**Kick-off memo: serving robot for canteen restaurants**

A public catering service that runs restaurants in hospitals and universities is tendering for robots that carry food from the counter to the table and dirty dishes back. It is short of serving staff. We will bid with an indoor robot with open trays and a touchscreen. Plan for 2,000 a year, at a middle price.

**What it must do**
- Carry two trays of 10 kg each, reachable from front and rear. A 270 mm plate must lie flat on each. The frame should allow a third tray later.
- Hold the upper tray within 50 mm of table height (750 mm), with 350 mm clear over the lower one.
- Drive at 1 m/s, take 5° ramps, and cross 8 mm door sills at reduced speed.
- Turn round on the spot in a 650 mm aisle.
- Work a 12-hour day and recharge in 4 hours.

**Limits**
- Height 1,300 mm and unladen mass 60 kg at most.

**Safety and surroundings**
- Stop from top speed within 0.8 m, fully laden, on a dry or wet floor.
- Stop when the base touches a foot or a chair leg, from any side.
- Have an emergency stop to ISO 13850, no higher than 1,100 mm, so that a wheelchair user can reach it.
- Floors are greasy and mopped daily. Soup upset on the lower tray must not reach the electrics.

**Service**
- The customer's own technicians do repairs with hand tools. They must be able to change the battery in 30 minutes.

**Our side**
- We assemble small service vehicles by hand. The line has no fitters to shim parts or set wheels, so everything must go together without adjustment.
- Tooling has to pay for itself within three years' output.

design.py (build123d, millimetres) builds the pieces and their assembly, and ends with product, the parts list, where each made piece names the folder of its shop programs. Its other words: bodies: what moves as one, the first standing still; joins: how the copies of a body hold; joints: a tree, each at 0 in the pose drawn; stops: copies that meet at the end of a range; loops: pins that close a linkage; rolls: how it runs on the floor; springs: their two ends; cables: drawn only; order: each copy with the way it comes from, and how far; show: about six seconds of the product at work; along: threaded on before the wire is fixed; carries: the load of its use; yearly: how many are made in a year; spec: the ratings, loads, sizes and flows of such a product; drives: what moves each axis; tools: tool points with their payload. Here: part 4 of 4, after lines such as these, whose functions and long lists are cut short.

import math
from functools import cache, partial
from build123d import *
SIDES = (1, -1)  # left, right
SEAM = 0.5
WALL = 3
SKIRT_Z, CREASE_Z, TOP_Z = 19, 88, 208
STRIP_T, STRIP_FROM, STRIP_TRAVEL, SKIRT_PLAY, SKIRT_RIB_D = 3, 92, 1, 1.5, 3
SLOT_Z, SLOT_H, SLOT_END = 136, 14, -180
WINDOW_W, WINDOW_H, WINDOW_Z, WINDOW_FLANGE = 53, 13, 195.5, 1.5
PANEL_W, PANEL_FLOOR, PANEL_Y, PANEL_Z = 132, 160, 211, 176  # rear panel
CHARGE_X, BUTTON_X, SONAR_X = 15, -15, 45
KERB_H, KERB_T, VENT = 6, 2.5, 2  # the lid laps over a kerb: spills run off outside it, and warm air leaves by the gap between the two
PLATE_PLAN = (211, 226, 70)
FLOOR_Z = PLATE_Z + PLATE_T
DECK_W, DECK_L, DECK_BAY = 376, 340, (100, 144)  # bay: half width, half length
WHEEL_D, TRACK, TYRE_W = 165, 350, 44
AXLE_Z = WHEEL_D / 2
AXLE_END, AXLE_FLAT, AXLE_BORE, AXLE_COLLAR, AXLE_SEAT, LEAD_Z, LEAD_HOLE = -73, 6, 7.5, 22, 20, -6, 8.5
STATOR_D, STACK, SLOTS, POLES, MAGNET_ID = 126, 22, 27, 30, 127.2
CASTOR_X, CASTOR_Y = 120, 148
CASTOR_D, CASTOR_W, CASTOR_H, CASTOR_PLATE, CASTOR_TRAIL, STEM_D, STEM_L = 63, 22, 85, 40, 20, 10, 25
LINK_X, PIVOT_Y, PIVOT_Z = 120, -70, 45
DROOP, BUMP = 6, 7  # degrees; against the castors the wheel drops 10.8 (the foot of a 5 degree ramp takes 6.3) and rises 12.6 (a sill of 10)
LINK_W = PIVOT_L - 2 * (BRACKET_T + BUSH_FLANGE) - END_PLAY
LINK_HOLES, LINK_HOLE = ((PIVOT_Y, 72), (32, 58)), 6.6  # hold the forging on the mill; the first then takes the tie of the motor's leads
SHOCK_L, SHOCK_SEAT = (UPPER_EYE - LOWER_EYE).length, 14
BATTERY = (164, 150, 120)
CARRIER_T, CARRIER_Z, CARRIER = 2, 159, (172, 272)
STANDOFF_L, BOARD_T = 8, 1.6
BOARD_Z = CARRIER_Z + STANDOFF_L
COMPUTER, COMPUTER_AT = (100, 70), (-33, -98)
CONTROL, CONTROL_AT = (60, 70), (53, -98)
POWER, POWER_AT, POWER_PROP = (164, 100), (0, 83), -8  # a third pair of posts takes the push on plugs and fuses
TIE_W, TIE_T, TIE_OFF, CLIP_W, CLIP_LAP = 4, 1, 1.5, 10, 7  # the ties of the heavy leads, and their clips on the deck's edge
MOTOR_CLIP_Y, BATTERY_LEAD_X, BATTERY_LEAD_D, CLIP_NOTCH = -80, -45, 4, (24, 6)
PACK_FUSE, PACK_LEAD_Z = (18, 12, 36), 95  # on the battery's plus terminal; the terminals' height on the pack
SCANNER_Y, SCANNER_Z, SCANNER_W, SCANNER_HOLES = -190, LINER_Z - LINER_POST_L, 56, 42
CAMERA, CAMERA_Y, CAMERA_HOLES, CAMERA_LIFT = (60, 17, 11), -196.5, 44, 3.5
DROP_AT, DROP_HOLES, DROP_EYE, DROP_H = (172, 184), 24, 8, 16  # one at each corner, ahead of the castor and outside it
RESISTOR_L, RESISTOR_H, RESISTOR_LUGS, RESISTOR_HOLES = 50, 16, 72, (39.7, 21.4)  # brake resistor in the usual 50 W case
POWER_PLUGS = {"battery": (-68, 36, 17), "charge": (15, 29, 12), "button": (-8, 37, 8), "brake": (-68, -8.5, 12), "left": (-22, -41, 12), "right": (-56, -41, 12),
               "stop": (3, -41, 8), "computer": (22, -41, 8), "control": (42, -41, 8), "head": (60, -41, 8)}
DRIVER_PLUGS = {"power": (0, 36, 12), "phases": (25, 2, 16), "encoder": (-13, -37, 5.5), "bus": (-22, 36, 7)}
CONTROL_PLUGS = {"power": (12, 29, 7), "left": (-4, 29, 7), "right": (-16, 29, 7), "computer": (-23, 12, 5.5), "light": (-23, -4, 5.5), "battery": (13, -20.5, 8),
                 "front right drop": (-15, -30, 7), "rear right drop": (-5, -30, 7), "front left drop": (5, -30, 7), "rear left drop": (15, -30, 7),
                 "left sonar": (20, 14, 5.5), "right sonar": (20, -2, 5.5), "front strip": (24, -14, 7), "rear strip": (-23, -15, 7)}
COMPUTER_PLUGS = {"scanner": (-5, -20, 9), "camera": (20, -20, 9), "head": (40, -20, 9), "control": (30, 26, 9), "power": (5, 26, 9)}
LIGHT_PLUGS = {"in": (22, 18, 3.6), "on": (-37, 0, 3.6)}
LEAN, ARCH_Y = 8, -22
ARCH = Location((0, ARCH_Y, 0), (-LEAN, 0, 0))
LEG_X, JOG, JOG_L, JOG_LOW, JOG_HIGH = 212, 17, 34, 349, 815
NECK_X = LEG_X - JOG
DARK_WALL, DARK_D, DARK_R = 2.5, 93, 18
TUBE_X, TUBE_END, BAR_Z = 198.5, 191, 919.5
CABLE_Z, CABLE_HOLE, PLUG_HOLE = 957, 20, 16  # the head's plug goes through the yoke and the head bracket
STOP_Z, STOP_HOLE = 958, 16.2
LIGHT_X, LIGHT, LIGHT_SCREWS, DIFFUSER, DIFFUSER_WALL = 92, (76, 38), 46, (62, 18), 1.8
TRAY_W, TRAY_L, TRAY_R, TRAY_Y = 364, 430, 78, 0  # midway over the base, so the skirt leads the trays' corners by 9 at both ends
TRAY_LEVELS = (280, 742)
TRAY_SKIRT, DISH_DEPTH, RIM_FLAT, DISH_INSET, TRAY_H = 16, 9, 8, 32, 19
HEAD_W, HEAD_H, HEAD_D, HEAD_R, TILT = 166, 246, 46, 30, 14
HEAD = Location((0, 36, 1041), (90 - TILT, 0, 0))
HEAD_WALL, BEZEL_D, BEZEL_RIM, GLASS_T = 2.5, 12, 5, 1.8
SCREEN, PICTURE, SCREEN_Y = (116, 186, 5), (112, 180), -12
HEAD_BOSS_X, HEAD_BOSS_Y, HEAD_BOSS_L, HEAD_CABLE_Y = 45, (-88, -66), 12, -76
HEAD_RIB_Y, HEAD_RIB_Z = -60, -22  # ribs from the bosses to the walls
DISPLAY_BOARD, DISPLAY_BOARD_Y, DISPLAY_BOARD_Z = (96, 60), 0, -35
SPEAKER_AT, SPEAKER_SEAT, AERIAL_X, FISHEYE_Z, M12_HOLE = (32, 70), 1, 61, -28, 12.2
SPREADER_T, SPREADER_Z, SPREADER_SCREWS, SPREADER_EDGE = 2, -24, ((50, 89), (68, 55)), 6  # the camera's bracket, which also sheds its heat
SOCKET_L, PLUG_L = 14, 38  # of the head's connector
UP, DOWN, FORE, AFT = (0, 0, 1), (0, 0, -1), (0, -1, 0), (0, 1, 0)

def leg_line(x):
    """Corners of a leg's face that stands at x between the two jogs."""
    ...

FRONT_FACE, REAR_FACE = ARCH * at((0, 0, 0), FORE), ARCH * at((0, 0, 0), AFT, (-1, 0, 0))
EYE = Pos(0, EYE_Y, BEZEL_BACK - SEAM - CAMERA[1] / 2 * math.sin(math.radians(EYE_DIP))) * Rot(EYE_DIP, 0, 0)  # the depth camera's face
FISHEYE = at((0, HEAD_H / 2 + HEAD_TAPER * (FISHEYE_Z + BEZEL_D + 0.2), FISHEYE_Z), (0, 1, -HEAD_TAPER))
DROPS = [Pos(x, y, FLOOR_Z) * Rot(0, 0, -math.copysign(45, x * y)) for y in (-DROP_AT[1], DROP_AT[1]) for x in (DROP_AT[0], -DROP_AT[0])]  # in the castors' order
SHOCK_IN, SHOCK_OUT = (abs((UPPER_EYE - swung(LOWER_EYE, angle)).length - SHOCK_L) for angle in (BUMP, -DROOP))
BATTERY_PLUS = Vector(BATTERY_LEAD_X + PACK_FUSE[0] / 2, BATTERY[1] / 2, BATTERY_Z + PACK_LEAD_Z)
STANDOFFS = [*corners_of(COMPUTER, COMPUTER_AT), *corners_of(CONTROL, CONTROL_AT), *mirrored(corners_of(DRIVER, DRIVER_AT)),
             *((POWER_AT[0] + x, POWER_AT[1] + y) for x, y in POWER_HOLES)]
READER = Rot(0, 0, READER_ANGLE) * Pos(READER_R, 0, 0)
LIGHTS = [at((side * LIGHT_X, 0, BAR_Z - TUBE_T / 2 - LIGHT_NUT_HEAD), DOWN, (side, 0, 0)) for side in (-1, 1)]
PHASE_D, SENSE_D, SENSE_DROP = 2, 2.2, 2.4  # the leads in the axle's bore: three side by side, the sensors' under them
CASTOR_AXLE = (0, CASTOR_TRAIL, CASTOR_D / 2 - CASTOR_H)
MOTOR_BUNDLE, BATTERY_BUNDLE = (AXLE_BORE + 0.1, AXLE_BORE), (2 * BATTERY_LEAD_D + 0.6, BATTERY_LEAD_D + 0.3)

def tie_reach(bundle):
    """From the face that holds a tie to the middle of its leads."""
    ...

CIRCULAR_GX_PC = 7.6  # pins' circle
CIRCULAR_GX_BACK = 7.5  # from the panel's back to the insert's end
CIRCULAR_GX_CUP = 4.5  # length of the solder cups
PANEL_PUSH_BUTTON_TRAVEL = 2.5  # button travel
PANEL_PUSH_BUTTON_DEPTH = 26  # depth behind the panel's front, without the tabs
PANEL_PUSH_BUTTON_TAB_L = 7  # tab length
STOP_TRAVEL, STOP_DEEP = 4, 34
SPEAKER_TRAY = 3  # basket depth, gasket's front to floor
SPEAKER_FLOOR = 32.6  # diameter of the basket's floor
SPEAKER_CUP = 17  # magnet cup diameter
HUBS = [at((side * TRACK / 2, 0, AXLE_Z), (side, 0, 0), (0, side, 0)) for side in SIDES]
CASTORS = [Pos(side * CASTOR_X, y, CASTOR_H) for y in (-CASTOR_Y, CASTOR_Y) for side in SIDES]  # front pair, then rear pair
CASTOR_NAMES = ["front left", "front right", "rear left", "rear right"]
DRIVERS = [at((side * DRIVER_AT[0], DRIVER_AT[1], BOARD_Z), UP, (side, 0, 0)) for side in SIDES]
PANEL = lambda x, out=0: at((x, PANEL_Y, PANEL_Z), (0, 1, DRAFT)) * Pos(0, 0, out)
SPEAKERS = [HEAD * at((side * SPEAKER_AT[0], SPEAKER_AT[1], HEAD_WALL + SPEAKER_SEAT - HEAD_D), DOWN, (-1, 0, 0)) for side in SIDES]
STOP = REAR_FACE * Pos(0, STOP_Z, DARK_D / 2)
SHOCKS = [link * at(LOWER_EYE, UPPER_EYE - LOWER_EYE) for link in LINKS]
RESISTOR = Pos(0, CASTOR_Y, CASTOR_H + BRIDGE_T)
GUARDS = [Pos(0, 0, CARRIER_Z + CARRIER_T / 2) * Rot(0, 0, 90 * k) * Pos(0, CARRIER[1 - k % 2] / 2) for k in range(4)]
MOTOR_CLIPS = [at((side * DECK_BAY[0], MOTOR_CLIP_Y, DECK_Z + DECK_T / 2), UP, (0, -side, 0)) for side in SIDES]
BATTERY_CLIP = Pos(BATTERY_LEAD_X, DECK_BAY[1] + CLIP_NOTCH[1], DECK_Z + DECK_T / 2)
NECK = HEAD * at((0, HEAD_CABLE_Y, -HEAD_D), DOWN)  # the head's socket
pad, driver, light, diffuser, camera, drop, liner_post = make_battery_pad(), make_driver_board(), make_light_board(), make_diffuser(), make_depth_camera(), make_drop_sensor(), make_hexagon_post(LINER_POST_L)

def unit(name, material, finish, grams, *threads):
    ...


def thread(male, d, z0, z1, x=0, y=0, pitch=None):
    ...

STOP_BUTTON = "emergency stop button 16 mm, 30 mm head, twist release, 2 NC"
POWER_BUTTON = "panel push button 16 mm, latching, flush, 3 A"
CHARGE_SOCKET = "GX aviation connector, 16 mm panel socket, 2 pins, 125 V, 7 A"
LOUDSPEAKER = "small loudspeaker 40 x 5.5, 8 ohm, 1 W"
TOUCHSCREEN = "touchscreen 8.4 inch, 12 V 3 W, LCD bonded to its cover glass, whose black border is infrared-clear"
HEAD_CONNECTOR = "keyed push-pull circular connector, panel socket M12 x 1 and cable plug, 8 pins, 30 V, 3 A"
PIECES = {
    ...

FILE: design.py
    "Charge socket nut": unit(CHARGE_SOCKET, "brass, nickel plated", "nickel", 1.4, thread(False, 16, 2, 4, pitch=1)),
    "Power button": unit(POWER_BUTTON, "stainless steel 304", "stainless steel", 13.7, thread(True, 16, 0, -15, pitch=1)),
    "Power button cap": unit(POWER_BUTTON, "stainless steel 304", "stainless steel", 2.3),
    "Power button nut": unit(POWER_BUTTON, "nickel brass", "nickel", 2.4, thread(False, 16, -2, -5, pitch=1)),
    "Head socket": unit(HEAD_CONNECTOR, "brass, chrome plated", "nickel", 9, thread(True, 12, 0, -SOCKET_L, pitch=1)),
    "Head socket nut": unit(HEAD_CONNECTOR, "brass, nickel plated", "nickel", 1.2, thread(False, 12, 0, 2.5, pitch=1)),
    "Head plug": unit(HEAD_CONNECTOR, "brass, chrome plated", "nickel", 16),
    "Stop button": unit(STOP_BUTTON, "pa6", "yellow plastic", 5, thread(True, 16, -0.5, -9.5, pitch=1)),
    "Stop button head": unit(STOP_BUTTON, "pa6", "red plastic", 6),
    "Stop button contacts": unit(STOP_BUTTON, "pa6", "grey plastic", 5),
    "Touch glass": unit(TOUCHSCREEN, "glass", "#0e0d14 paint", 70),
    "Display": unit(TOUCHSCREEN, "glass and steel", "#39325e plastic", 280),
    "Display board": unit("display computer board 96 x 60 with Wi-Fi, 4G and audio amplifier, 12 V 5 W", "FR4", "green", 60),
    "Speaker": unit(LOUDSPEAKER, "zinc steel", "zinc steel", 10.3),
    "Speaker cone": {**unit(LOUDSPEAKER, "paper or polyester film", "black", 0.32), "flexible": True},
    "Speaker gasket": unit(LOUDSPEAKER, "grey board", "grey", 0.18),
    "Speaker terminals": unit(LOUDSPEAKER, "epoxy board with solder pads", "green", 0.074),
    "Aerial": unit("self-adhesive film aerial 70 x 12, Wi-Fi and 4G", "polyimide", "black", 1),
    "Fisheye camera": unit("fisheye camera M12 barrel, USB 5 V 1 W", "aluminium", "black paint", 8, thread(True, 12, 0, -16, pitch=0.5)),
}


def copies(name, first, last=None):
    return [f"{name}-{k}" for k in range(first, (last or first) + 1)]


def share(name, side, count=1):
    """The copies of a piece that belong to the left (0) or the right (1) side."""
    return copies(name, side * count + 1, (side + 1) * count)


def shares(side, counts):
    return [copy for name, count in counts.items() for copy in share(name, side, count)]


def pairs(kind, first, second):
    return [[a, b, kind] for a, b in zip(first, second * len(first) if len(second) == 1 else second)]


def put(names, way=None, travel=40):
    names = [names] if isinstance(names, str) else names
    return {"put": names, **({"from": [round(v, 5) for v in Vector(way).normalized()], "travel": travel} if way else {})}


def group(name, steps, way, travel):
    return [{"group": name, "steps": steps}, put("@" + name, way, travel)]


def way_of(place, sign=1):
    return tuple(Plane(place).z_dir * sign)


BODIES, JOINTS, JOINS, LOOPS, SPRINGS, DRIVES, STOPS = {"frame": ["Bottom plate-1"]}, [], [], [], [], [], []
for k, (side, hand) in enumerate(zip(SIDES, ("left", "right"))):
    one, on_shock = lambda name: f"{name}-{k + 1}", lambda along: list((SHOCKS[k] * Pos(0, 0, along)).position)
    BODIES[f"{hand} rocker"] = shares(k, {
        "Link": 1, "Castor plate": 1, "Lead tie": 1, "Bush": 2, "Axle clamp": 1, "Clamp screw": 4, "Shock bracket": 1, "Lower shock screw": 2, "Shock pin": 1, "Shock washer": 1, "Shock nut": 1,
        "Axle": 1, "Key": 1, "Lead sleeve": 1, "Lead potting": 1, "Stator carrier": 1, "Stator": 1, "Encoder head": 1, "Encoder screw": 2, "Bearing inner ring": 2, "Wave washer": 1})
    BODIES[f"{hand} wheel"] = shares(k, {"Rim": 1, "Tyre": 1, "Magnets": 1, "Motor cover": 2, "Motor screw": 12, "Bearing outer ring": 2, "Encoder ring": 1, "Shaft seal": 1, "End cap": 1})
    BODIES[f"{hand} shock"], BODIES[f"{hand} shock rod"] = [one("Shock body"), one("Shock spring")], [one("Shock rod")]
    JOINTS += [{"name": f"{hand} rocker", "type": "hinge", "on": "frame", "moves": f"{hand} rocker", "at": [side * LINK_X, PIVOT_Y, PIVOT_Z], "axis": [1, 0, 0], "range": [-DROOP, BUMP], "holds_by": "load"},  # the floor sets it
               {"name": f"{hand} wheel", "type": "hinge", "on": f"{hand} rocker", "moves": f"{hand} wheel", "at": [side * TRACK / 2, 0, AXLE_Z], "axis": [1, 0, 0]},
               {"name": f"{hand} shock", "type": "hinge", "on": f"{hand} rocker", "moves": f"{hand} shock", "at": on_shock(0), "axis": [1, 0, 0]},
               {"name": f"{hand} shock rod", "type": "slide", "on": f"{hand} shock", "moves": f"{hand} shock rod", "at": on_shock(0), "axis": list(way_of(SHOCKS[k])), "range": [-SHOCK_IN, SHOCK_OUT + SEAM]}]
    LOOPS += [{"between": [f"{hand} shock rod", "frame"], "at": on_shock(SHOCK_L), "axis": [1, 0, 0]}]
    SPRINGS += [{"copy": one("Shock spring"), "from": [f"{hand} shock", on_shock(SHOCK_SEAT)], "to": [f"{hand} shock rod", on_shock(SHOCK_L - SHOCK_SEAT)]}]
    STOPS += [{"joint": f"{hand} rocker", "at": -DROOP, "between": [one("Link"), one("Buffer")]}, {"joint": f"{hand} rocker", "at": BUMP, "between": [one("Shock rod"), one("Shock body")]}]
    DRIVES += [{"joint": f"{hand} wheel", "by": [one("Stator"), one("Magnets")], "rated": 8, "peak": 15, "speed": 834, "brake": False}]
    JOINS += [*pairs("press", share("Bush", k, 2), [one("Link")]), *pairs("press", share("Bearing outer ring", k, 2), share("Motor cover", k, 2)),
              [one("Lead sleeve"), one("Axle"), "glue"], [one("Lead potting"), one("Axle"), "glue"],
              [one("Stator carrier"), one("Axle"), "press"], [one("Stator"), one("Stator carrier"), "press"], [one("Magnets"), one("Rim"), "glue"], [one("Tyre"), one("Rim"), "overmould"],
              [one("End cap"), f"Motor cover-{2 * k + 1}", "press"], [one("Shaft seal"), f"Motor cover-{2 * k + 2}", "press"], [one("Encoder ring"), f"Motor cover-{2 * k + 2}", "glue"],
              [one("Lead tie"), one("Link"), "press"], [one("Motor lead clip"), "Deck-1", "clamp"],
              [one("Switching strip"), "Bottom plate-1", "glue"], [one("Leg seal"), f"Inner cover {hand}-1", "glue"],  # self-adhesive; a bead of sealant
              [one("Arch foot"), "Arch tube-1", "weld"],  # MIG fillet round the leg
              [one("Speaker gasket"), "Head shell-1", "glue"], [one("Aerial"), "Head shell-1", "glue"]]
for k, (name, place) in enumerate(zip(CASTOR_NAMES, CASTORS)):
    BODIES[f"{name} fork"], BODIES[f"{name} castor"] = [f"Castor fork-{k + 1}"], [f"Castor wheel-{k + 1}"]
    JOINTS += [{"name": f"{name} swivel", "type": "hinge", "on": name.replace("front ", "") + " rocker" if "front" in name else "frame", "moves": f"{name} fork", "at": list(place.position), "axis": [0, 0, 1]},
               {"name": f"{name} castor", "type": "hinge", "on": f"{name} fork", "moves": f"{name} castor", "at": list(place.position + Vector(CASTOR_AXLE)), "axis": [1, 0, 0]}]
BODIES["stop head"], BODIES["power cap"], BODIES["bumper"] = ["Stop button head-1"], ["Power button cap-1"], ["Skirt-1"]
STOPS += [{"joint": "bumper", "at": way * (SKIRT_PLAY + STRIP_TRAVEL), "between": ["Skirt-1", f"Switching strip-{k}"]} for k, way in enumerate(SIDES, 1)]
JOINTS += [{"name": "bumper", "type": "slide", "on": "frame", "moves": "bumper", "at": [0, 0, SKIRT_Z], "axis": list(AFT),  # it gives sideways just as far
            "range": [-SKIRT_PLAY - STRIP_TRAVEL, SKIRT_PLAY + STRIP_TRAVEL]},
           {"name": "stop button", "type": "slide", "on": "frame", "moves": "stop head", "at": list(STOP.position), "axis": list(way_of(STOP, -1)), "range": [0, STOP_TRAVEL]},
           {"name": "power button", "type": "slide", "on": "frame", "moves": "power cap", "at": [BUTTON_X, PANEL_Y, PANEL_Z], "axis": list(way_of(PANEL(0), -1)), "range": [0, PANEL_PUSH_BUTTON_TRAVEL]}]
JOINS += [*pairs("press", copies("Clinch nut", 1, 8), ["Deck-1"]), *pairs("press", copies("Standoff", 1, len(STANDOFFS)), ["Board carrier-1"]),  # clinched: the sheet flows into a groove under a knurl
          *pairs("crimp", copies("Rivet nut", 1, 16) + copies("Light nut", 1, 4), ["Arch tube-1"]),  # set, each bulges behind the tube's wall
          *pairs("press", copies("Yoke insert", 1, 4), ["Yoke front-1"]), *pairs("press", copies("Head insert", 1, 4), ["Head shell-1"]),  # knurled and melted in
          *pairs("press", copies("Pivot dowel", 1, 4), ["Bottom plate-1"]), *(join for k in range(4) for join in pairs("press", share("Bracket dowel", k, 2), [f"Tray bracket-{k + 1}"])),  # m6 in H7
          *pairs("glue", copies("Battery pad", 1, 2) + copies("Skirt pad", 1, 8), ["Bottom plate-1"]), ["Battery pad-3", "Battery strap-1", "glue"],  # self-adhesive
          ["Sensor window-1", "Base shell-1", "glue"], ["Touch glass-1", "Head bezel-1", "glue"],  # adhesive gaskets
          *pairs("clamp", copies("Edge guard", 1, 4), ["Board carrier-1"]), ["Battery lead clip-1", "Deck-1", "clamp"],
          ["Charge socket insert-1", "Charge socket-1", "press"], ["Charge socket pins-1", "Charge socket insert-1", "press"],
          ["Mat-1", "Lower tray-1", "rests"], ["Mat-2", "Upper tray-1", "rests"]]


def motor_steps(k):
    out, one = (SIDES[k], 0, 0), lambda name: f"{name}-{k + 1}"
    inward = (-SIDES[k], 0, 0)
    bearing = lambda n: [f"Bearing inner ring-{2 * k + n}", f"Bearing outer ring-{2 * k + n}"]
    screws = share("Motor screw", k, 12)
    return [put(one("Axle")), put(one("Key"), DOWN, 20), put(one("Lead sleeve"), UP, 20),
            *group(f"stator {k + 1}", [put(one("Stator carrier")), put(one("Stator"), inward), put(one("Encoder head"), inward), put(share("Encoder screw", k, 2), out)], out, 50),
            put(one("Wave washer"), out, 30),
            # The rotor comes over the axle's long end, so its bearing guides it before the magnets reach the stator.
            *group(f"rotor {k + 1}", [put(one("Rim")), put(one("Tyre"), out, 50),
                                      *group(f"inner cover {k + 1}", [put(f"Motor cover-{2 * k + 2}"), put(bearing(2), out, 30), put(one("Encoder ring"), out, 20)], inward, 40),
                                      put(screws[6:], inward), put(one("Magnets"), out)], inward, 100),
            *group(f"outer cover {k + 1}", [put(f"Motor cover-{2 * k + 1}"), put(bearing(1), inward, 30)], out, 40), put(screws[:6], out),
            put(one("Shaft seal"), inward, 50), put(one("End cap"), out, 20), {"put": [one("Lead potting")], "in_place": "poured"}]


def castor(k):
    return copies("Castor plate", k) + copies("Castor fork", k) + copies("Castor wheel", k)


def bridge_steps():
    return [put("Castor bridge-1"), put(castor(3), DOWN, 30), put(castor(4), DOWN, 30), put(copies("Castor washer", 1, 2), UP), put(copies("Castor nut", 1, 2), UP)]


def rocker_steps(k):
    out, inward, one = (SIDES[k], 0, 0), (-SIDES[k], 0, 0), lambda name: f"{name}-{k + 1}"
    return [put(one("Link")), put(f"Bush-{2 * k + 1}", out, 20), put(f"Bush-{2 * k + 2}", inward, 20), put(one("Shock bracket"), UP), put(share("Lower shock screw", k, 2), UP),
            put(castor(k + 1), DOWN, 30), put(one("Lead tie"), inward, 20)]


def pin_steps(side, *names):
    """A shoulder screw from outside, then its washer and nut."""
    return [put(names[0], (side, 0, 0), 70), *(put(name, (-side, 0, 0), 20) for name in names[1:])]


OUTDOORS, INDOORS = way_of(PANEL(0)), way_of(PANEL(0), -1)
ARCH_UP, ARCH_DOWN, ARCH_FORE, ARCH_AFT, FACE, BACK = way_of(ARCH), way_of(ARCH, -1), way_of(FRONT_FACE), way_of(REAR_FACE), way_of(HEAD), way_of(HEAD, -1)
ORDER = [put("Bottom plate-1"), put(copies("Pivot dowel", 1, 4), UP), put(copies("Buffer", 1, 2), UP), put(copies("Pivot bracket", 1, 2), UP), put(copies("Pivot bracket screw", 1, 8), UP, 60),
         put(copies("Drop sensor", 1, 4), UP), put(copies("Drop sensor screw", 1, 8), UP), put("Switching strip-1", FORE, 150), put("Switching strip-2", AFT, 150), put(copies("Skirt pad", 1, 8), UP),
         *group("bridge", bridge_steps(), UP, 100), put(copies("Bridge screw", 1, 4), UP, 70)]
for k, side in enumerate(SIDES):
    ORDER += [*group(f"rocker {k + 1}", rocker_steps(k), UP, 110), *pin_steps(side, *shares(k, {"Pivot bolt": 1, "Pivot washer": 1, "Pivot nut": 1}))]
ORDER += [put("Brake resistor-1", UP), put(copies("Resistor screw", 1, 2), UP), put(copies("Post", 1, 4), UP), put(copies("Post screw", 1, 4), DOWN),
          *group("scanner", [put("Scanner stand-1"), put("Laser scanner-1", UP), put(copies("Scanner screw", 1, 4), DOWN, 70)], UP, 60), put(copies("Stand screw", 1, 4), UP, 120),
          put(copies("Liner post", 1, 2), UP), put("Slot liner-1", UP, 50), put(copies("Liner screw", 1, 2), UP),
          *group("deck", [put("Deck-1"), put(copies("Clinch nut", 1, 8), DOWN), put(copies("Shock bracket", 3, 4), DOWN), put(copies("Upper shock screw", 1, 4), DOWN)], UP, 60),
          put(copies("Post screw", 5, 8), UP)]
for k, side in enumerate(SIDES):  # with the rocker lying on its buffer the absorber goes in at its free length; the motor comes up from below
    ORDER += [{"put": shares(k, {"Shock body": 1, "Shock rod": 1, "Shock spring": 1}), "path": [[0, 32, 0], [-side * 60, 0, 0], [0, 0, 150]]},
              *(step for eye in (k, k + 2) for step in pin_steps(side, *shares(eye, {"Shock pin": 1, "Shock washer": 1, "Shock nut": 1}))),
              *group(f"motor {k + 1}", motor_steps(k), DOWN, 180), put(f"Axle clamp-{k + 1}", DOWN, 80), put(share("Clamp screw", k, 4), DOWN, 100)]
ORDER += [put(copies("Battery pad", 1, 2), UP, 200), put("Battery-1", UP, 200), *group("strap", [put("Battery strap-1"), put("Battery pad-3", DOWN, 140)], UP, 200), put(copies("Strap screw", 1, 4), UP, 200),
          *group("boards", [put("Board carrier-1"), put(copies("Standoff", 1, len(STANDOFFS)), DOWN), put(["Computer-1", "Control board-1", "Power board-1", *copies("Driver board", 1, 2)], UP),
                            put(copies("Board screw", 1, len(STANDOFFS)), UP), *(put(f"Edge guard-{k}", tuple(Plane(place).y_dir), 10) for k, place in enumerate(GUARDS, 1))], UP, 60),
          put(copies("Carrier screw", 1, 4), UP), *({"put": [name], "path": [list(Plane(place).y_dir * -CLIP_LAP - Plane(place).y_dir), [0, 0, 40]]}
                                                    for name, place in zip((*copies("Motor lead clip", 1, 2), "Battery lead clip-1"), (*MOTOR_CLIPS, BATTERY_CLIP))),
          *group("camera", [put("Camera angle-1"), put("Depth camera-1", FORE), put(copies("Camera screw", 1, 2), AFT)], UP, 40), put(copies("Angle screw", 1, 2), UP),
          put("Skirt-1", DOWN, 100), *(put(copies(name, 1, 4), DOWN) for name in ("Skirt sleeve", "Skirt washer", "Skirt screw")),
          *group("shell", [put("Base shell-1"), put("Sensor window-1", AFT, 20), put(["Charge socket-1", "Charge socket insert-1", "Charge socket pins-1"], INDOORS),
                           put(["Power button-1", "Power button cap-1"], OUTDOORS, 50), put(copies("Sonar", 1, 2), OUTDOORS, 50),
                           put("Charge socket nut-1", OUTDOORS), put(["Power button nut-1", *copies("Panel nut", 1, 2)], INDOORS)], UP, 140), put(copies("Shell screw", 1, 4), UP),
          *group("arch", [put("Arch tube-1"), put(copies("Arch foot", 1, 2), DOWN, 20),
                          *(put([f"Rivet nut-{4 * level + 2 * k + n}" for level in range(3) for n in (1, 2)], (-side, 0, 0)) for k, side in enumerate(SIDES)), put(copies("Rivet nut", 13, 16), ARCH_UP),
                          put(copies("Light nut", 1, 4), ARCH_DOWN), put(copies("Light board", 1, 2), ARCH_DOWN), put(copies("Diffuser", 1, 2), ARCH_DOWN), put(copies("Light screw", 1, 4), ARCH_DOWN),
                          put("Head bracket-1", ARCH_UP), put(copies("Head bracket screw", 1, 4), ARCH_UP, 60)], UP, 60),
          put(copies("Foot bolt", 1, 8), UP, 30), put(copies("Lid post", 1, 4), UP)]
for k, (side, hand) in enumerate(zip(SIDES, ("left", "right"))):
    inward = (-side, 0, 0)
    for n in (k, k + 2):
        ORDER += [*group(f"tray bracket {n + 1}", [put(f"Tray bracket-{n + 1}"), put(share("Bracket dowel", n, 2), (side, 0, 0), 20)], inward, 40), put(share("Bracket screw", n, 2), inward, 70)]
    ORDER += [put(f"Outer cover {hand}-1", (side, 0, 0), 130), {"group": f"{hand} inner cover", "steps": [put(f"Inner cover {hand}-1"), put(f"Leg seal-{k + 1}", DOWN, 20)]},
              {"put": [f"@{hand} inner cover"], "path": [[-side * 100, 0, 0], [0, 0, KERB_H + 2], [0, -400, 0]]}, put(share("Leg screw", k, 5), inward)]
ORDER += [{"put": ["Base lid-1"], "path": [[0, 0, KERB_H - 1], [0, -400, 0]]}, put(copies("Lid screw", 1, 4), UP),
          *group("yoke", [put("Yoke front-1"), put(copies("Yoke insert", 1, 4), ARCH_AFT), put("Collar-1", ARCH_FORE, 110), put(copies("Collar screw", 1, 2), ARCH_AFT, 110)], ARCH_FORE, 120),
          *group("head", [put("Head shell-1"), put(copies("Head insert", 1, 4), BACK), put("Head socket-1", BACK), put("Head socket nut-1", FACE, 50), put(copies("Aerial", 1, 2), FACE, 50),
                          *(put([f"Speaker{part}-{k}" for part in ("", " cone", " gasket", " terminals")], FACE, 50) for k in (1, 2)),
                          put("Fisheye camera-1", way_of(HEAD * FISHEYE)), put("Fisheye nut-1", way_of(HEAD * FISHEYE, -1), 18), put("Display board-1", FACE), put(copies("Display board screw", 1, 4), FACE),
                          *group("screen", [put("Head bezel-1"), put(["Touch glass-1", "Display-1"], FACE), put("Camera baffle-1", BACK),
                                            *group("head camera", [put("Camera bracket-1"), put("Depth camera-2", way_of(HEAD * EYE)), put(copies("Camera screw", 3, 4), way_of(HEAD * EYE, -1))], BACK, 40),
                                            put(copies("Camera bracket screw", 1, 4), BACK)], FACE, 40), put(copies("Head screw", 1, 4), BACK)], FACE, 60),
          put(copies("Head bolt", 1, 4), BACK, 100), put("Head plug-1", BACK, 35),
          *group("yoke back", [put("Yoke rear-1"), put(["Stop button-1", "Stop button head-1"], ARCH_AFT), put("Panel nut-3", ARCH_FORE, 60), put("Stop button contacts-1", ARCH_FORE, 60)], ARCH_AFT, 70),
          put(copies("Yoke screw", 1, 4), ARCH_AFT, 100)]
for k, name in enumerate(("Lower tray-1", "Upper tray-1")):
    ORDER += [put(f"Tray carrier-{k + 1}", UP, 40), put(share("Carrier bolt", k, 4), UP, 30),
              {"put": [name], "path": [[0, 0, 14 if k else 130], [0, -420, 0]]} if k else {"put": [name], "path": [list(Vector(ARCH_UP) * 130), [0, -420, 0]]},
              put(share("Tray screw", k, 4), UP, 30), put(f"Mat-{k + 1}", UP, 30)]


def lead(d, colour, *corners, body="frame", riding=0):
    """A cable through corners, each bent round; the first few may ride on a body that moves."""
    points = [Vector(corner) for corner in corners]
    runs = [b - a for a, b in zip(points, points[1:])]
    ways = [run.normalized() for run in runs]
    turns = [0, *(math.tan(math.radians(a.get_angle(b)) / 2) for a, b in zip(ways, ways[1:])), 0]
    room = [0.98 * run.length / max(turns[k] + turns[k + 1], 0.01) for k, run in enumerate(runs)]
    through = [(0, points[0], ways[0])]
    for k, (p, a, b) in enumerate(zip(points[1:], ways, ways[1:]), 1):
        reach = turns[k] * min(max(4 * d, 3), room[k - 1], room[k])
        through += [(k, p - a * reach, a), (k, p + (b - a).normalized() * reach * math.tan(math.atan(turns[k]) / 2), (a + b).normalized()), (k, p + b * reach, b)]
    through.append((len(runs), points[-1], ways[-1]))
    return {"d": d, "finish": f"{colour} rubber", "through": [[body if k < riding else "frame", [round(v, 2) for v in p], [round(v, 4) for v in way]] for k, p, way in through]}


def inside(place, *points):
    return [(place * Pos(*point)).position for point in points]


def plug(place, sockets, name, level, dx=0, dy=0):
    """The last two corners of a cable that drops from its level into a socket."""
    x, y, high = sockets[name]
    mouth, = inside(place, (x + dx, y + dy, high))
    return [Vector(mouth.X, mouth.Y, level), mouth]


def jumper(d, colour, first, second, *between):
    return lead(d, colour, *first[::-1], *between, *second)


def up_the_leg(side, y, level):
    """From the deck up a leg, between the tube and the covers, to the shoulder."""
    start = (level - inside(ARCH, (0, y, 0))[0].Z) / math.cos(math.radians(LEAN))
    line = [(NECK_X - LEG_WAY, start), *leg_line(LEG_X - LEG_WAY), (NECK_X - LEG_WAY, BAR_Z - 10)]
    foot, *rest = inside(ARCH, *((side * x, y, z) for x, z in line))
    return [Vector(side * DECK_BAY[0], foot.Y, level), foot, *rest]


ON_POWER, ON_CONTROL, ON_COMPUTER = (partial(plug, Pos(*place, BOARD_Z), sockets) for place, sockets in ((POWER_AT, POWER_PLUGS), (CONTROL_AT, CONTROL_PLUGS), (COMPUTER_AT, COMPUTER_PLUGS)))
ON_DRIVER = [partial(plug, place, DRIVER_PLUGS) for place in DRIVERS]
LEG_WAY, LEG_WAY_Y, SIDE_WAY, END_WAY = 13, 33, DECK_BAY[0] - 2.5, DECK_BAY[1] - 4.5  # where the harness runs
LOW_RUN, MID_RUN, TOP_RUN, POWER_RUN, BATTERY_RUN = 191, 195, 198.5, 203, 211.5  # the heavy leads bend above their plugs, the XT60's at 196.5
POLES_AT = (("red", 1), ("black", -1))

# Rails and what hangs on them:
#   25.6 V battery, 40 A BMS and 40 A fuse on its plus terminal: 2 x 4 mm2 to the power board's XT60 and its 30 A fuse; the charge socket feeds it through a 10 A fuse (7 A).
#     Its fuel gauge and thermistor report to the control board on CAN.
#   25.6 V motor rail, 2 x 14 A peak, 2 x 2.5 mm2 to each driver board: two 30 A relays in series, whose coils both run through one NC contact of the stop button.
#     The first closes onto a 10 ohm precharge resistor; the second bridges that once the rail is up. The resistor has a 0.3 A resettable fuse and a small relay
#     of its own on the same contact, so either large relay alone cuts the rail. The control board reads the node between them, and starts only if none has welded.
#     Dropped out, the first puts the 1 ohm brake resistor across the rail. It takes the braking energy, and brakes through the bridges' diodes with no supply at all.
#   The stop button's other NC contact and the charger's presence go to the control board, which commands braking and enables the relays.
#   With the relays open the drivers live on from the 12 V in their bus cables, and brake at a current that they measure in each phase.
#   Each driver board: three 1 mm2 PTFE phase wires and the Hall and encoder cable (5 V) through its axle; CAN and 12 V from the control board.
#   12 V, 3 A, switched by the power button: computer and its fan 1.3 A, head 0.9 A, relays, both lights and the drivers' standby 0.5 A.
#   5 V, 3 A, likewise: control board, sonars and drop sensors. The scanner and the cameras hang on the USB ports of the two computers.
#     Each drop sensor has an input of its own and pulls it low over floor, so a dead or unplugged one reads as a drop. Their 5 V is cut for a test before each trip.
#     Each switching strip has an analogue input: half the rail is sound, low is a touch, high a broken lead. Low or high, the drivers brake.
#   Ground meets the frame at one point, a plated hole of the power board.
# The drivers brake at 1.8 m/s2, which takes a grip of 0.37: 0.4 m from 1.2 m/s, and 0.12 m to react. The two depth cameras see a step from well beyond that.
# Harder braking would lift the rear castors; with a third tray the limit is 1.6 m/s2.
# On ramps it runs at 0.8 m/s, and over sills at 0.5. The drop sensors and the bumper guard turns and reversing, at 0.3 m/s at most.
CABLES, battery_z = [], BATTERY_PLUS.Z
for colour, pole in POLES_AT:
    (x, held, _), = inside(BATTERY_CLIP, (pole * (BATTERY_LEAD_D + 0.2) / 2, -tie_reach(BATTERY_BUNDLE), 0))
    terminal, lug, brake = BATTERY_PLUS + (0, PACK_FUSE[1], 0) if pole > 0 else BATTERY_PLUS - (PACK_FUSE[0], 0, 0), RESISTOR_H / 2, ON_POWER("brake", POWER_RUN, 2.5 * pole)
    y, z, way = CASTOR_Y - 28 - 2 * pole, CASTOR_H + 24 + 2 * pole, 7 - SIDE_WAY + 1.5 * pole
    CABLES += [lead(BATTERY_LEAD_D, colour, terminal, terminal + (0, 15, 0), (x, held, battery_z), (x, held, MID_RUN), (x - 4, held - 14, BATTERY_RUN), *ON_POWER("battery", BATTERY_RUN, 3.6 * pole)),
               lead(2.4, colour, *inside(PANEL(CHARGE_X, -WALL), (pole * CIRCULAR_GX_PC / 2, 0, -CIRCULAR_GX_BACK - CIRCULAR_GX_CUP)),
                    (CHARGE_X + pole * CIRCULAR_GX_PC / 2, END_WAY, PANEL_Z), (CHARGE_X + 2.5 * pole, END_WAY, POWER_RUN), *ON_POWER("charge", POWER_RUN, 2.5 * pole)),
               lead(1.6, colour, *inside(PANEL(BUTTON_X), (4 * pole, 0, -PANEL_PUSH_BUTTON_DEPTH - PANEL_PUSH_BUTTON_TAB_L)),
                    (BUTTON_X + 4 * pole, END_WAY, PANEL_Z), (BUTTON_X + 4 * pole, END_WAY, LOW_RUN), *ON_POWER("button", LOW_RUN, 1.25 * pole)),
               lead(2.4, colour, *inside(RESISTOR, (pole * RESISTOR_LUGS / 2, 0, lug), (pole * (RESISTOR_LUGS / 2 + 14), 0, lug)), (pole * (RESISTOR_LUGS / 2 + 14), y, z), (way, y, z),
                    (way, brake[0].Y - 2 * pole, z), (way, brake[0].Y - 2 * pole, POWER_RUN), *brake),
               *(jumper(3.4, colour, ON_POWER(hand, POWER_RUN + 2 + 2 * pole, 2.5 * pole), ON_DRIVER[k]("power", POWER_RUN + 2 + 2 * pole, 2.5 * pole)) for k, hand in enumerate(("left", "right")))]

for k, (side, hand) in enumerate(zip(SIDES, ("left", "right"))):
    hub, riding, hall = HUBS[k], {"body": f"{hand} rocker", "riding": 7}, 1 - STACK / 2
    tied, clipped = LINK_X - LINK_W / 2 - tie_reach(MOTOR_BUNDLE), DECK_BAY[0] - tie_reach(MOTOR_BUNDLE)

    def to_deck(lane, drop):
        """From the axle along the link to the tie over the pivot, where the rocker moves least; then in a slack bow up to the deck's clip."""
        (y, z), free, held = LINK_HOLES[0], side * (clipped - lane), side * (tied - lane)
        return [(free, lane, AXLE_Z - drop), (free, -25, AXLE_Z - drop), (held, y + 15, z - drop), (held, y - 30 - drop, z - drop),
                (free, y - 30 - drop, AXLE_Z + 30), (free, MOTOR_CLIP_Y - drop, CARRIER_Z - 15)]

    for n, (colour, dx, dy) in enumerate((("yellow", -2.85, -2), ("green", 2.85, -2), ("blue", 2.85, 3.7)), -1):
        y, end = PHASE_D * n, ON_DRIVER[k]("phases", POWER_RUN, dx, dy)
        CABLES.append(lead(PHASE_D, colour, *inside(hub, (3 * y * side, 35, hall), (y * side, 15, LEAD_Z), (y * side, 0, LEAD_Z)), *to_deck(y, 0), (side * (clipped - y), MOTOR_CLIP_Y, POWER_RUN), *end, **riding))
    CABLES += [lead(SENSE_D, "grey", *inside(hub, (-10 * side, 35, hall), (0, 19, LEAD_Z + 2.3), (0, -SENSE_DROP, LEAD_Z + 2.3)), *to_deck(0, SENSE_DROP),
                    (side * clipped, MOTOR_CLIP_Y - SENSE_DROP, TOP_RUN), *ON_DRIVER[k]("encoder", TOP_RUN), **riding),
               lead(1.4, "grey", *inside(hub * READER, (0, 10, LEAD_Z), (0, 18, LEAD_Z)), *inside(hub, (11, 34, hall)), body=f"{hand} rocker", riding=3),
               jumper(3, "grey", ON_CONTROL(hand, MID_RUN), ON_DRIVER[k]("bus", MID_RUN))]
    way, z, end = side * SIDE_WAY, PANEL_Z, ON_CONTROL(f"{hand} sonar", TOP_RUN)
    CABLES.append(lead(2.5, "black", *inside(PANEL(side * SONAR_X), (0, 0, -22)), (side * SONAR_X, 165, z), (way, 165, z), (way, MOTOR_CLIP_Y + 15, z), (way, MOTOR_CLIP_Y + 15, TOP_RUN), *end))
    y = side * -LEG_WAY_Y  # head power and data end in the plug behind the head; its socket is wired to the display board before the head is shut
    d, source = (4, ON_POWER("head", TOP_RUN)) if k else (3.5, ON_COMPUTER("head", TOP_RUN))
    CABLES += [lead(d, "black", *source[::-1], *up_the_leg(1, y, TOP_RUN), *inside(ARCH, (150, 0.9 * y, BAR_Z + 20), (70, -5 * side, CABLE_Z)), *inside(NECK, (0, 2 * side, PLUG_L + 16), (0, 2 * side, PLUG_L))),
               lead(3, "black", *inside(HEAD, (3 * side, HEAD_CABLE_Y, SOCKET_L - HEAD_D), (3 * side, HEAD_CABLE_Y, HEAD_RIB_Z + 7), (3 * side, HEAD_RIB_Y + 5, HEAD_RIB_Z + 7),
                                        (3 * side, -38, DISPLAY_BOARD_Z + 6), (3 * side, -DISPLAY_BOARD[1] / 2, DISPLAY_BOARD_Z + 6)))]
    for colour, pole in POLES_AT:
        x, pad = side * 28 - 1.5 * pole, (pole * SPEAKER_CUP * 0.1, -(SPEAKER_FLOOR + SPEAKER_CUP) / 4, -SPEAKER_TRAY - 1.7)
        CABLES.append(lead(1, colour, *inside(SPEAKERS[k], pad), *inside(HEAD, (x, 42, DISPLAY_BOARD_Z + 6), (x, DISPLAY_BOARD[1] / 2, DISPLAY_BOARD_Z + 6))))
    CABLES.append(lead(1.1, "grey", *inside(HEAD, (side * AERIAL_X, 0, HEAD_WALL + 0.9 - HEAD_D), (side * 52, 0, DISPLAY_BOARD_Z + 4), (side * 44, 0, DISPLAY_BOARD_Z + BOARD_T + 0.5))))
strips = [("front strip", (PLATE_PLAN[0] - 2, -STRIP_FROM - 4, FLOOR_Z)), ("rear strip", (2 - PLATE_PLAN[0], STRIP_FROM + 4, FLOOR_Z))]
for k, (name, (x, y, start)) in enumerate([*((f"{name} drop", (place * Pos(0, 0, DROP_H)).position) for name, place in zip(CASTOR_NAMES, DROPS)), *strips]):
    end, z, side, way = ON_CONTROL(name, LOW_RUN), SLOT_Z + 3 * k, math.copysign(1, x), math.copysign(END_WAY, y)
    beside = [] if y < 0 else [(side * SIDE_WAY, way, z), (side * SIDE_WAY, 90, 150), (side * SIDE_WAY, -way, 150)]  # the rear ones pass beside the battery
    CABLES.append(lead(2.5, "black", (x, y, start), (x, y, CASTOR_H - 10), (side * DROP_AT[0], way, CASTOR_H + 20), (side * DROP_AT[0], way, z), *beside,  # outside the castor, then over the rocker
                       (end[0].X, -END_WAY - 1, z), (end[0].X, -END_WAY - 1, LOW_RUN), *end))
sockets = DISPLAY_BOARD_Z + 6
gauge, scanner, nose = ON_CONTROL("battery", TOP_RUN), ON_COMPUTER("scanner", LOW_RUN), ON_COMPUTER("camera", WINDOW_Z)
CABLES += [
    jumper(3.5, "black", ON_POWER("computer", MID_RUN), ON_COMPUTER("power", MID_RUN)),
    jumper(3.5, "black", ON_POWER("control", LOW_RUN), ON_CONTROL("power", LOW_RUN)),
    jumper(3, "grey", ON_CONTROL("computer", LOW_RUN), ON_COMPUTER("control", LOW_RUN)),
    lead(3, "grey", (30, -BATTERY[1] / 2, battery_z), (30, -END_WAY, battery_z), (30, -END_WAY, TOP_RUN), *gauge),
    lead(3, "black", (-15, SCANNER_Y + SCANNER_W / 2, SCANNER_Z + 21), (-15, -END_WAY, SCANNER_Z + 21), (scanner[0].X, -END_WAY, 150), (scanner[0].X, -END_WAY, LOW_RUN), *scanner),
    lead(3, "black", (-CAMERA[0] / 2, CAMERA_Y - 5, WINDOW_Z), (-45, CAMERA_Y - 5, WINDOW_Z), (-45, -160, WINDOW_Z), *nose),
    lead(3, "yellow", *ON_POWER("stop", TOP_RUN)[::-1], *up_the_leg(-1, -LEG_WAY_Y, TOP_RUN),  # with a loop of slack, to be pushed on before the rear cover is fitted
         *inside(ARCH, (-150, -30, BAR_Z + 20), (-25, -22, STOP_Z + 12), (-25, 0, STOP_Z + 12), (-100, 0, STOP_Z + 12), (-100, 0, STOP_Z - 6.6), (-4.4, 0, STOP_Z - 6.6), (-4.4, DARK_D / 2 - STOP_DEEP, STOP_Z - 6.6))),
    lead(2.5, "white", *ON_CONTROL("light", TOP_RUN)[::-1], *up_the_leg(-1, LEG_WAY_Y, TOP_RUN), *inside(ARCH * LIGHTS[0], (LIGHT_PLUGS["in"][0], LEG_WAY_Y, 2.5), LIGHT_PLUGS["in"])),
    lead(2.5, "white", *inside(ARCH * LIGHTS[0], LIGHT_PLUGS["on"]), *inside(ARCH * LIGHTS[1], (-LIGHT_X, 0, 3.6), (-LIGHT[0] / 2 - 12, LEG_WAY_Y - 3, 2.5),
                                                                         (LIGHT_PLUGS["in"][0], LEG_WAY_Y - 3, 2.5), LIGHT_PLUGS["in"])),
    lead(0.3, "white", *inside(HEAD, (20, -50, -GLASS_T - SCREEN[2]), (20, -50, sockets), (20, -DISPLAY_BOARD[1] / 2, sockets))),  # the display's flat cable
    lead(2.5, "black", *inside(HEAD * FISHEYE, (0, 0, -16), (0, 0, -20)), *inside(HEAD, (0, 90, SPREADER_Z - 9), (0, 45, SPREADER_Z - 9), (0, 38, sockets), (0, DISPLAY_BOARD[1] / 2, sockets))),
    lead(2.5, "black", *inside(HEAD * EYE, (-CAMERA[0] / 2, 0, -5), (-CAMERA[0] / 2 - 10, 0, -5)),
         *inside(HEAD, (-CAMERA[0] / 2 - 10, 70, SPREADER_Z + 8), (-12, 50, SPREADER_Z + 6), (-12, 38, sockets), (-12, DISPLAY_BOARD[1] / 2, sockets)))]

product = {
    "name": "Restaurant serving robot",
    "yearly": 2000,
    "pieces": PIECES,
    "bodies": BODIES,
    "joins": JOINS,
    "joints": JOINTS,
    "stops": STOPS,
    "loops": LOOPS,
    "springs": SPRINGS,
    "drives": DRIVES,
    "rolls": {"along": list(FORE), "wheels": [["left wheel", "Tyre-1"], ["right wheel", "Tyre-2"], *([f"{name} castor", f"Castor wheel-{k + 1}"] for k, name in enumerate(CASTOR_NAMES))]},
    "tools": [{"on": name, "at": [0, TRAY_Y, level - DISH_DEPTH], "payload_kg": 10} for name, level in zip(("Lower tray-1", "Upper tray-1"), TRAY_LEVELS)],
    "carries": [{"on": [name], "newtons": 100} for name in ("Lower tray-1", "Upper tray-1")],
    "cables": CABLES,
    "order": ORDER,
    "show": [{"move": {"roll": 700}, "seconds": 2.4}, {"light": True, "seconds": 1},
             {"move": {f"{name} swivel": 180 for name in CASTOR_NAMES}, "seconds": 0.6}, {"move": {"roll": 0}, "seconds": 2.2}],
    "spec": {"grams": 51500, "size": [None, None, 1160], "volts": 25.6, "run_hours": 12},
}
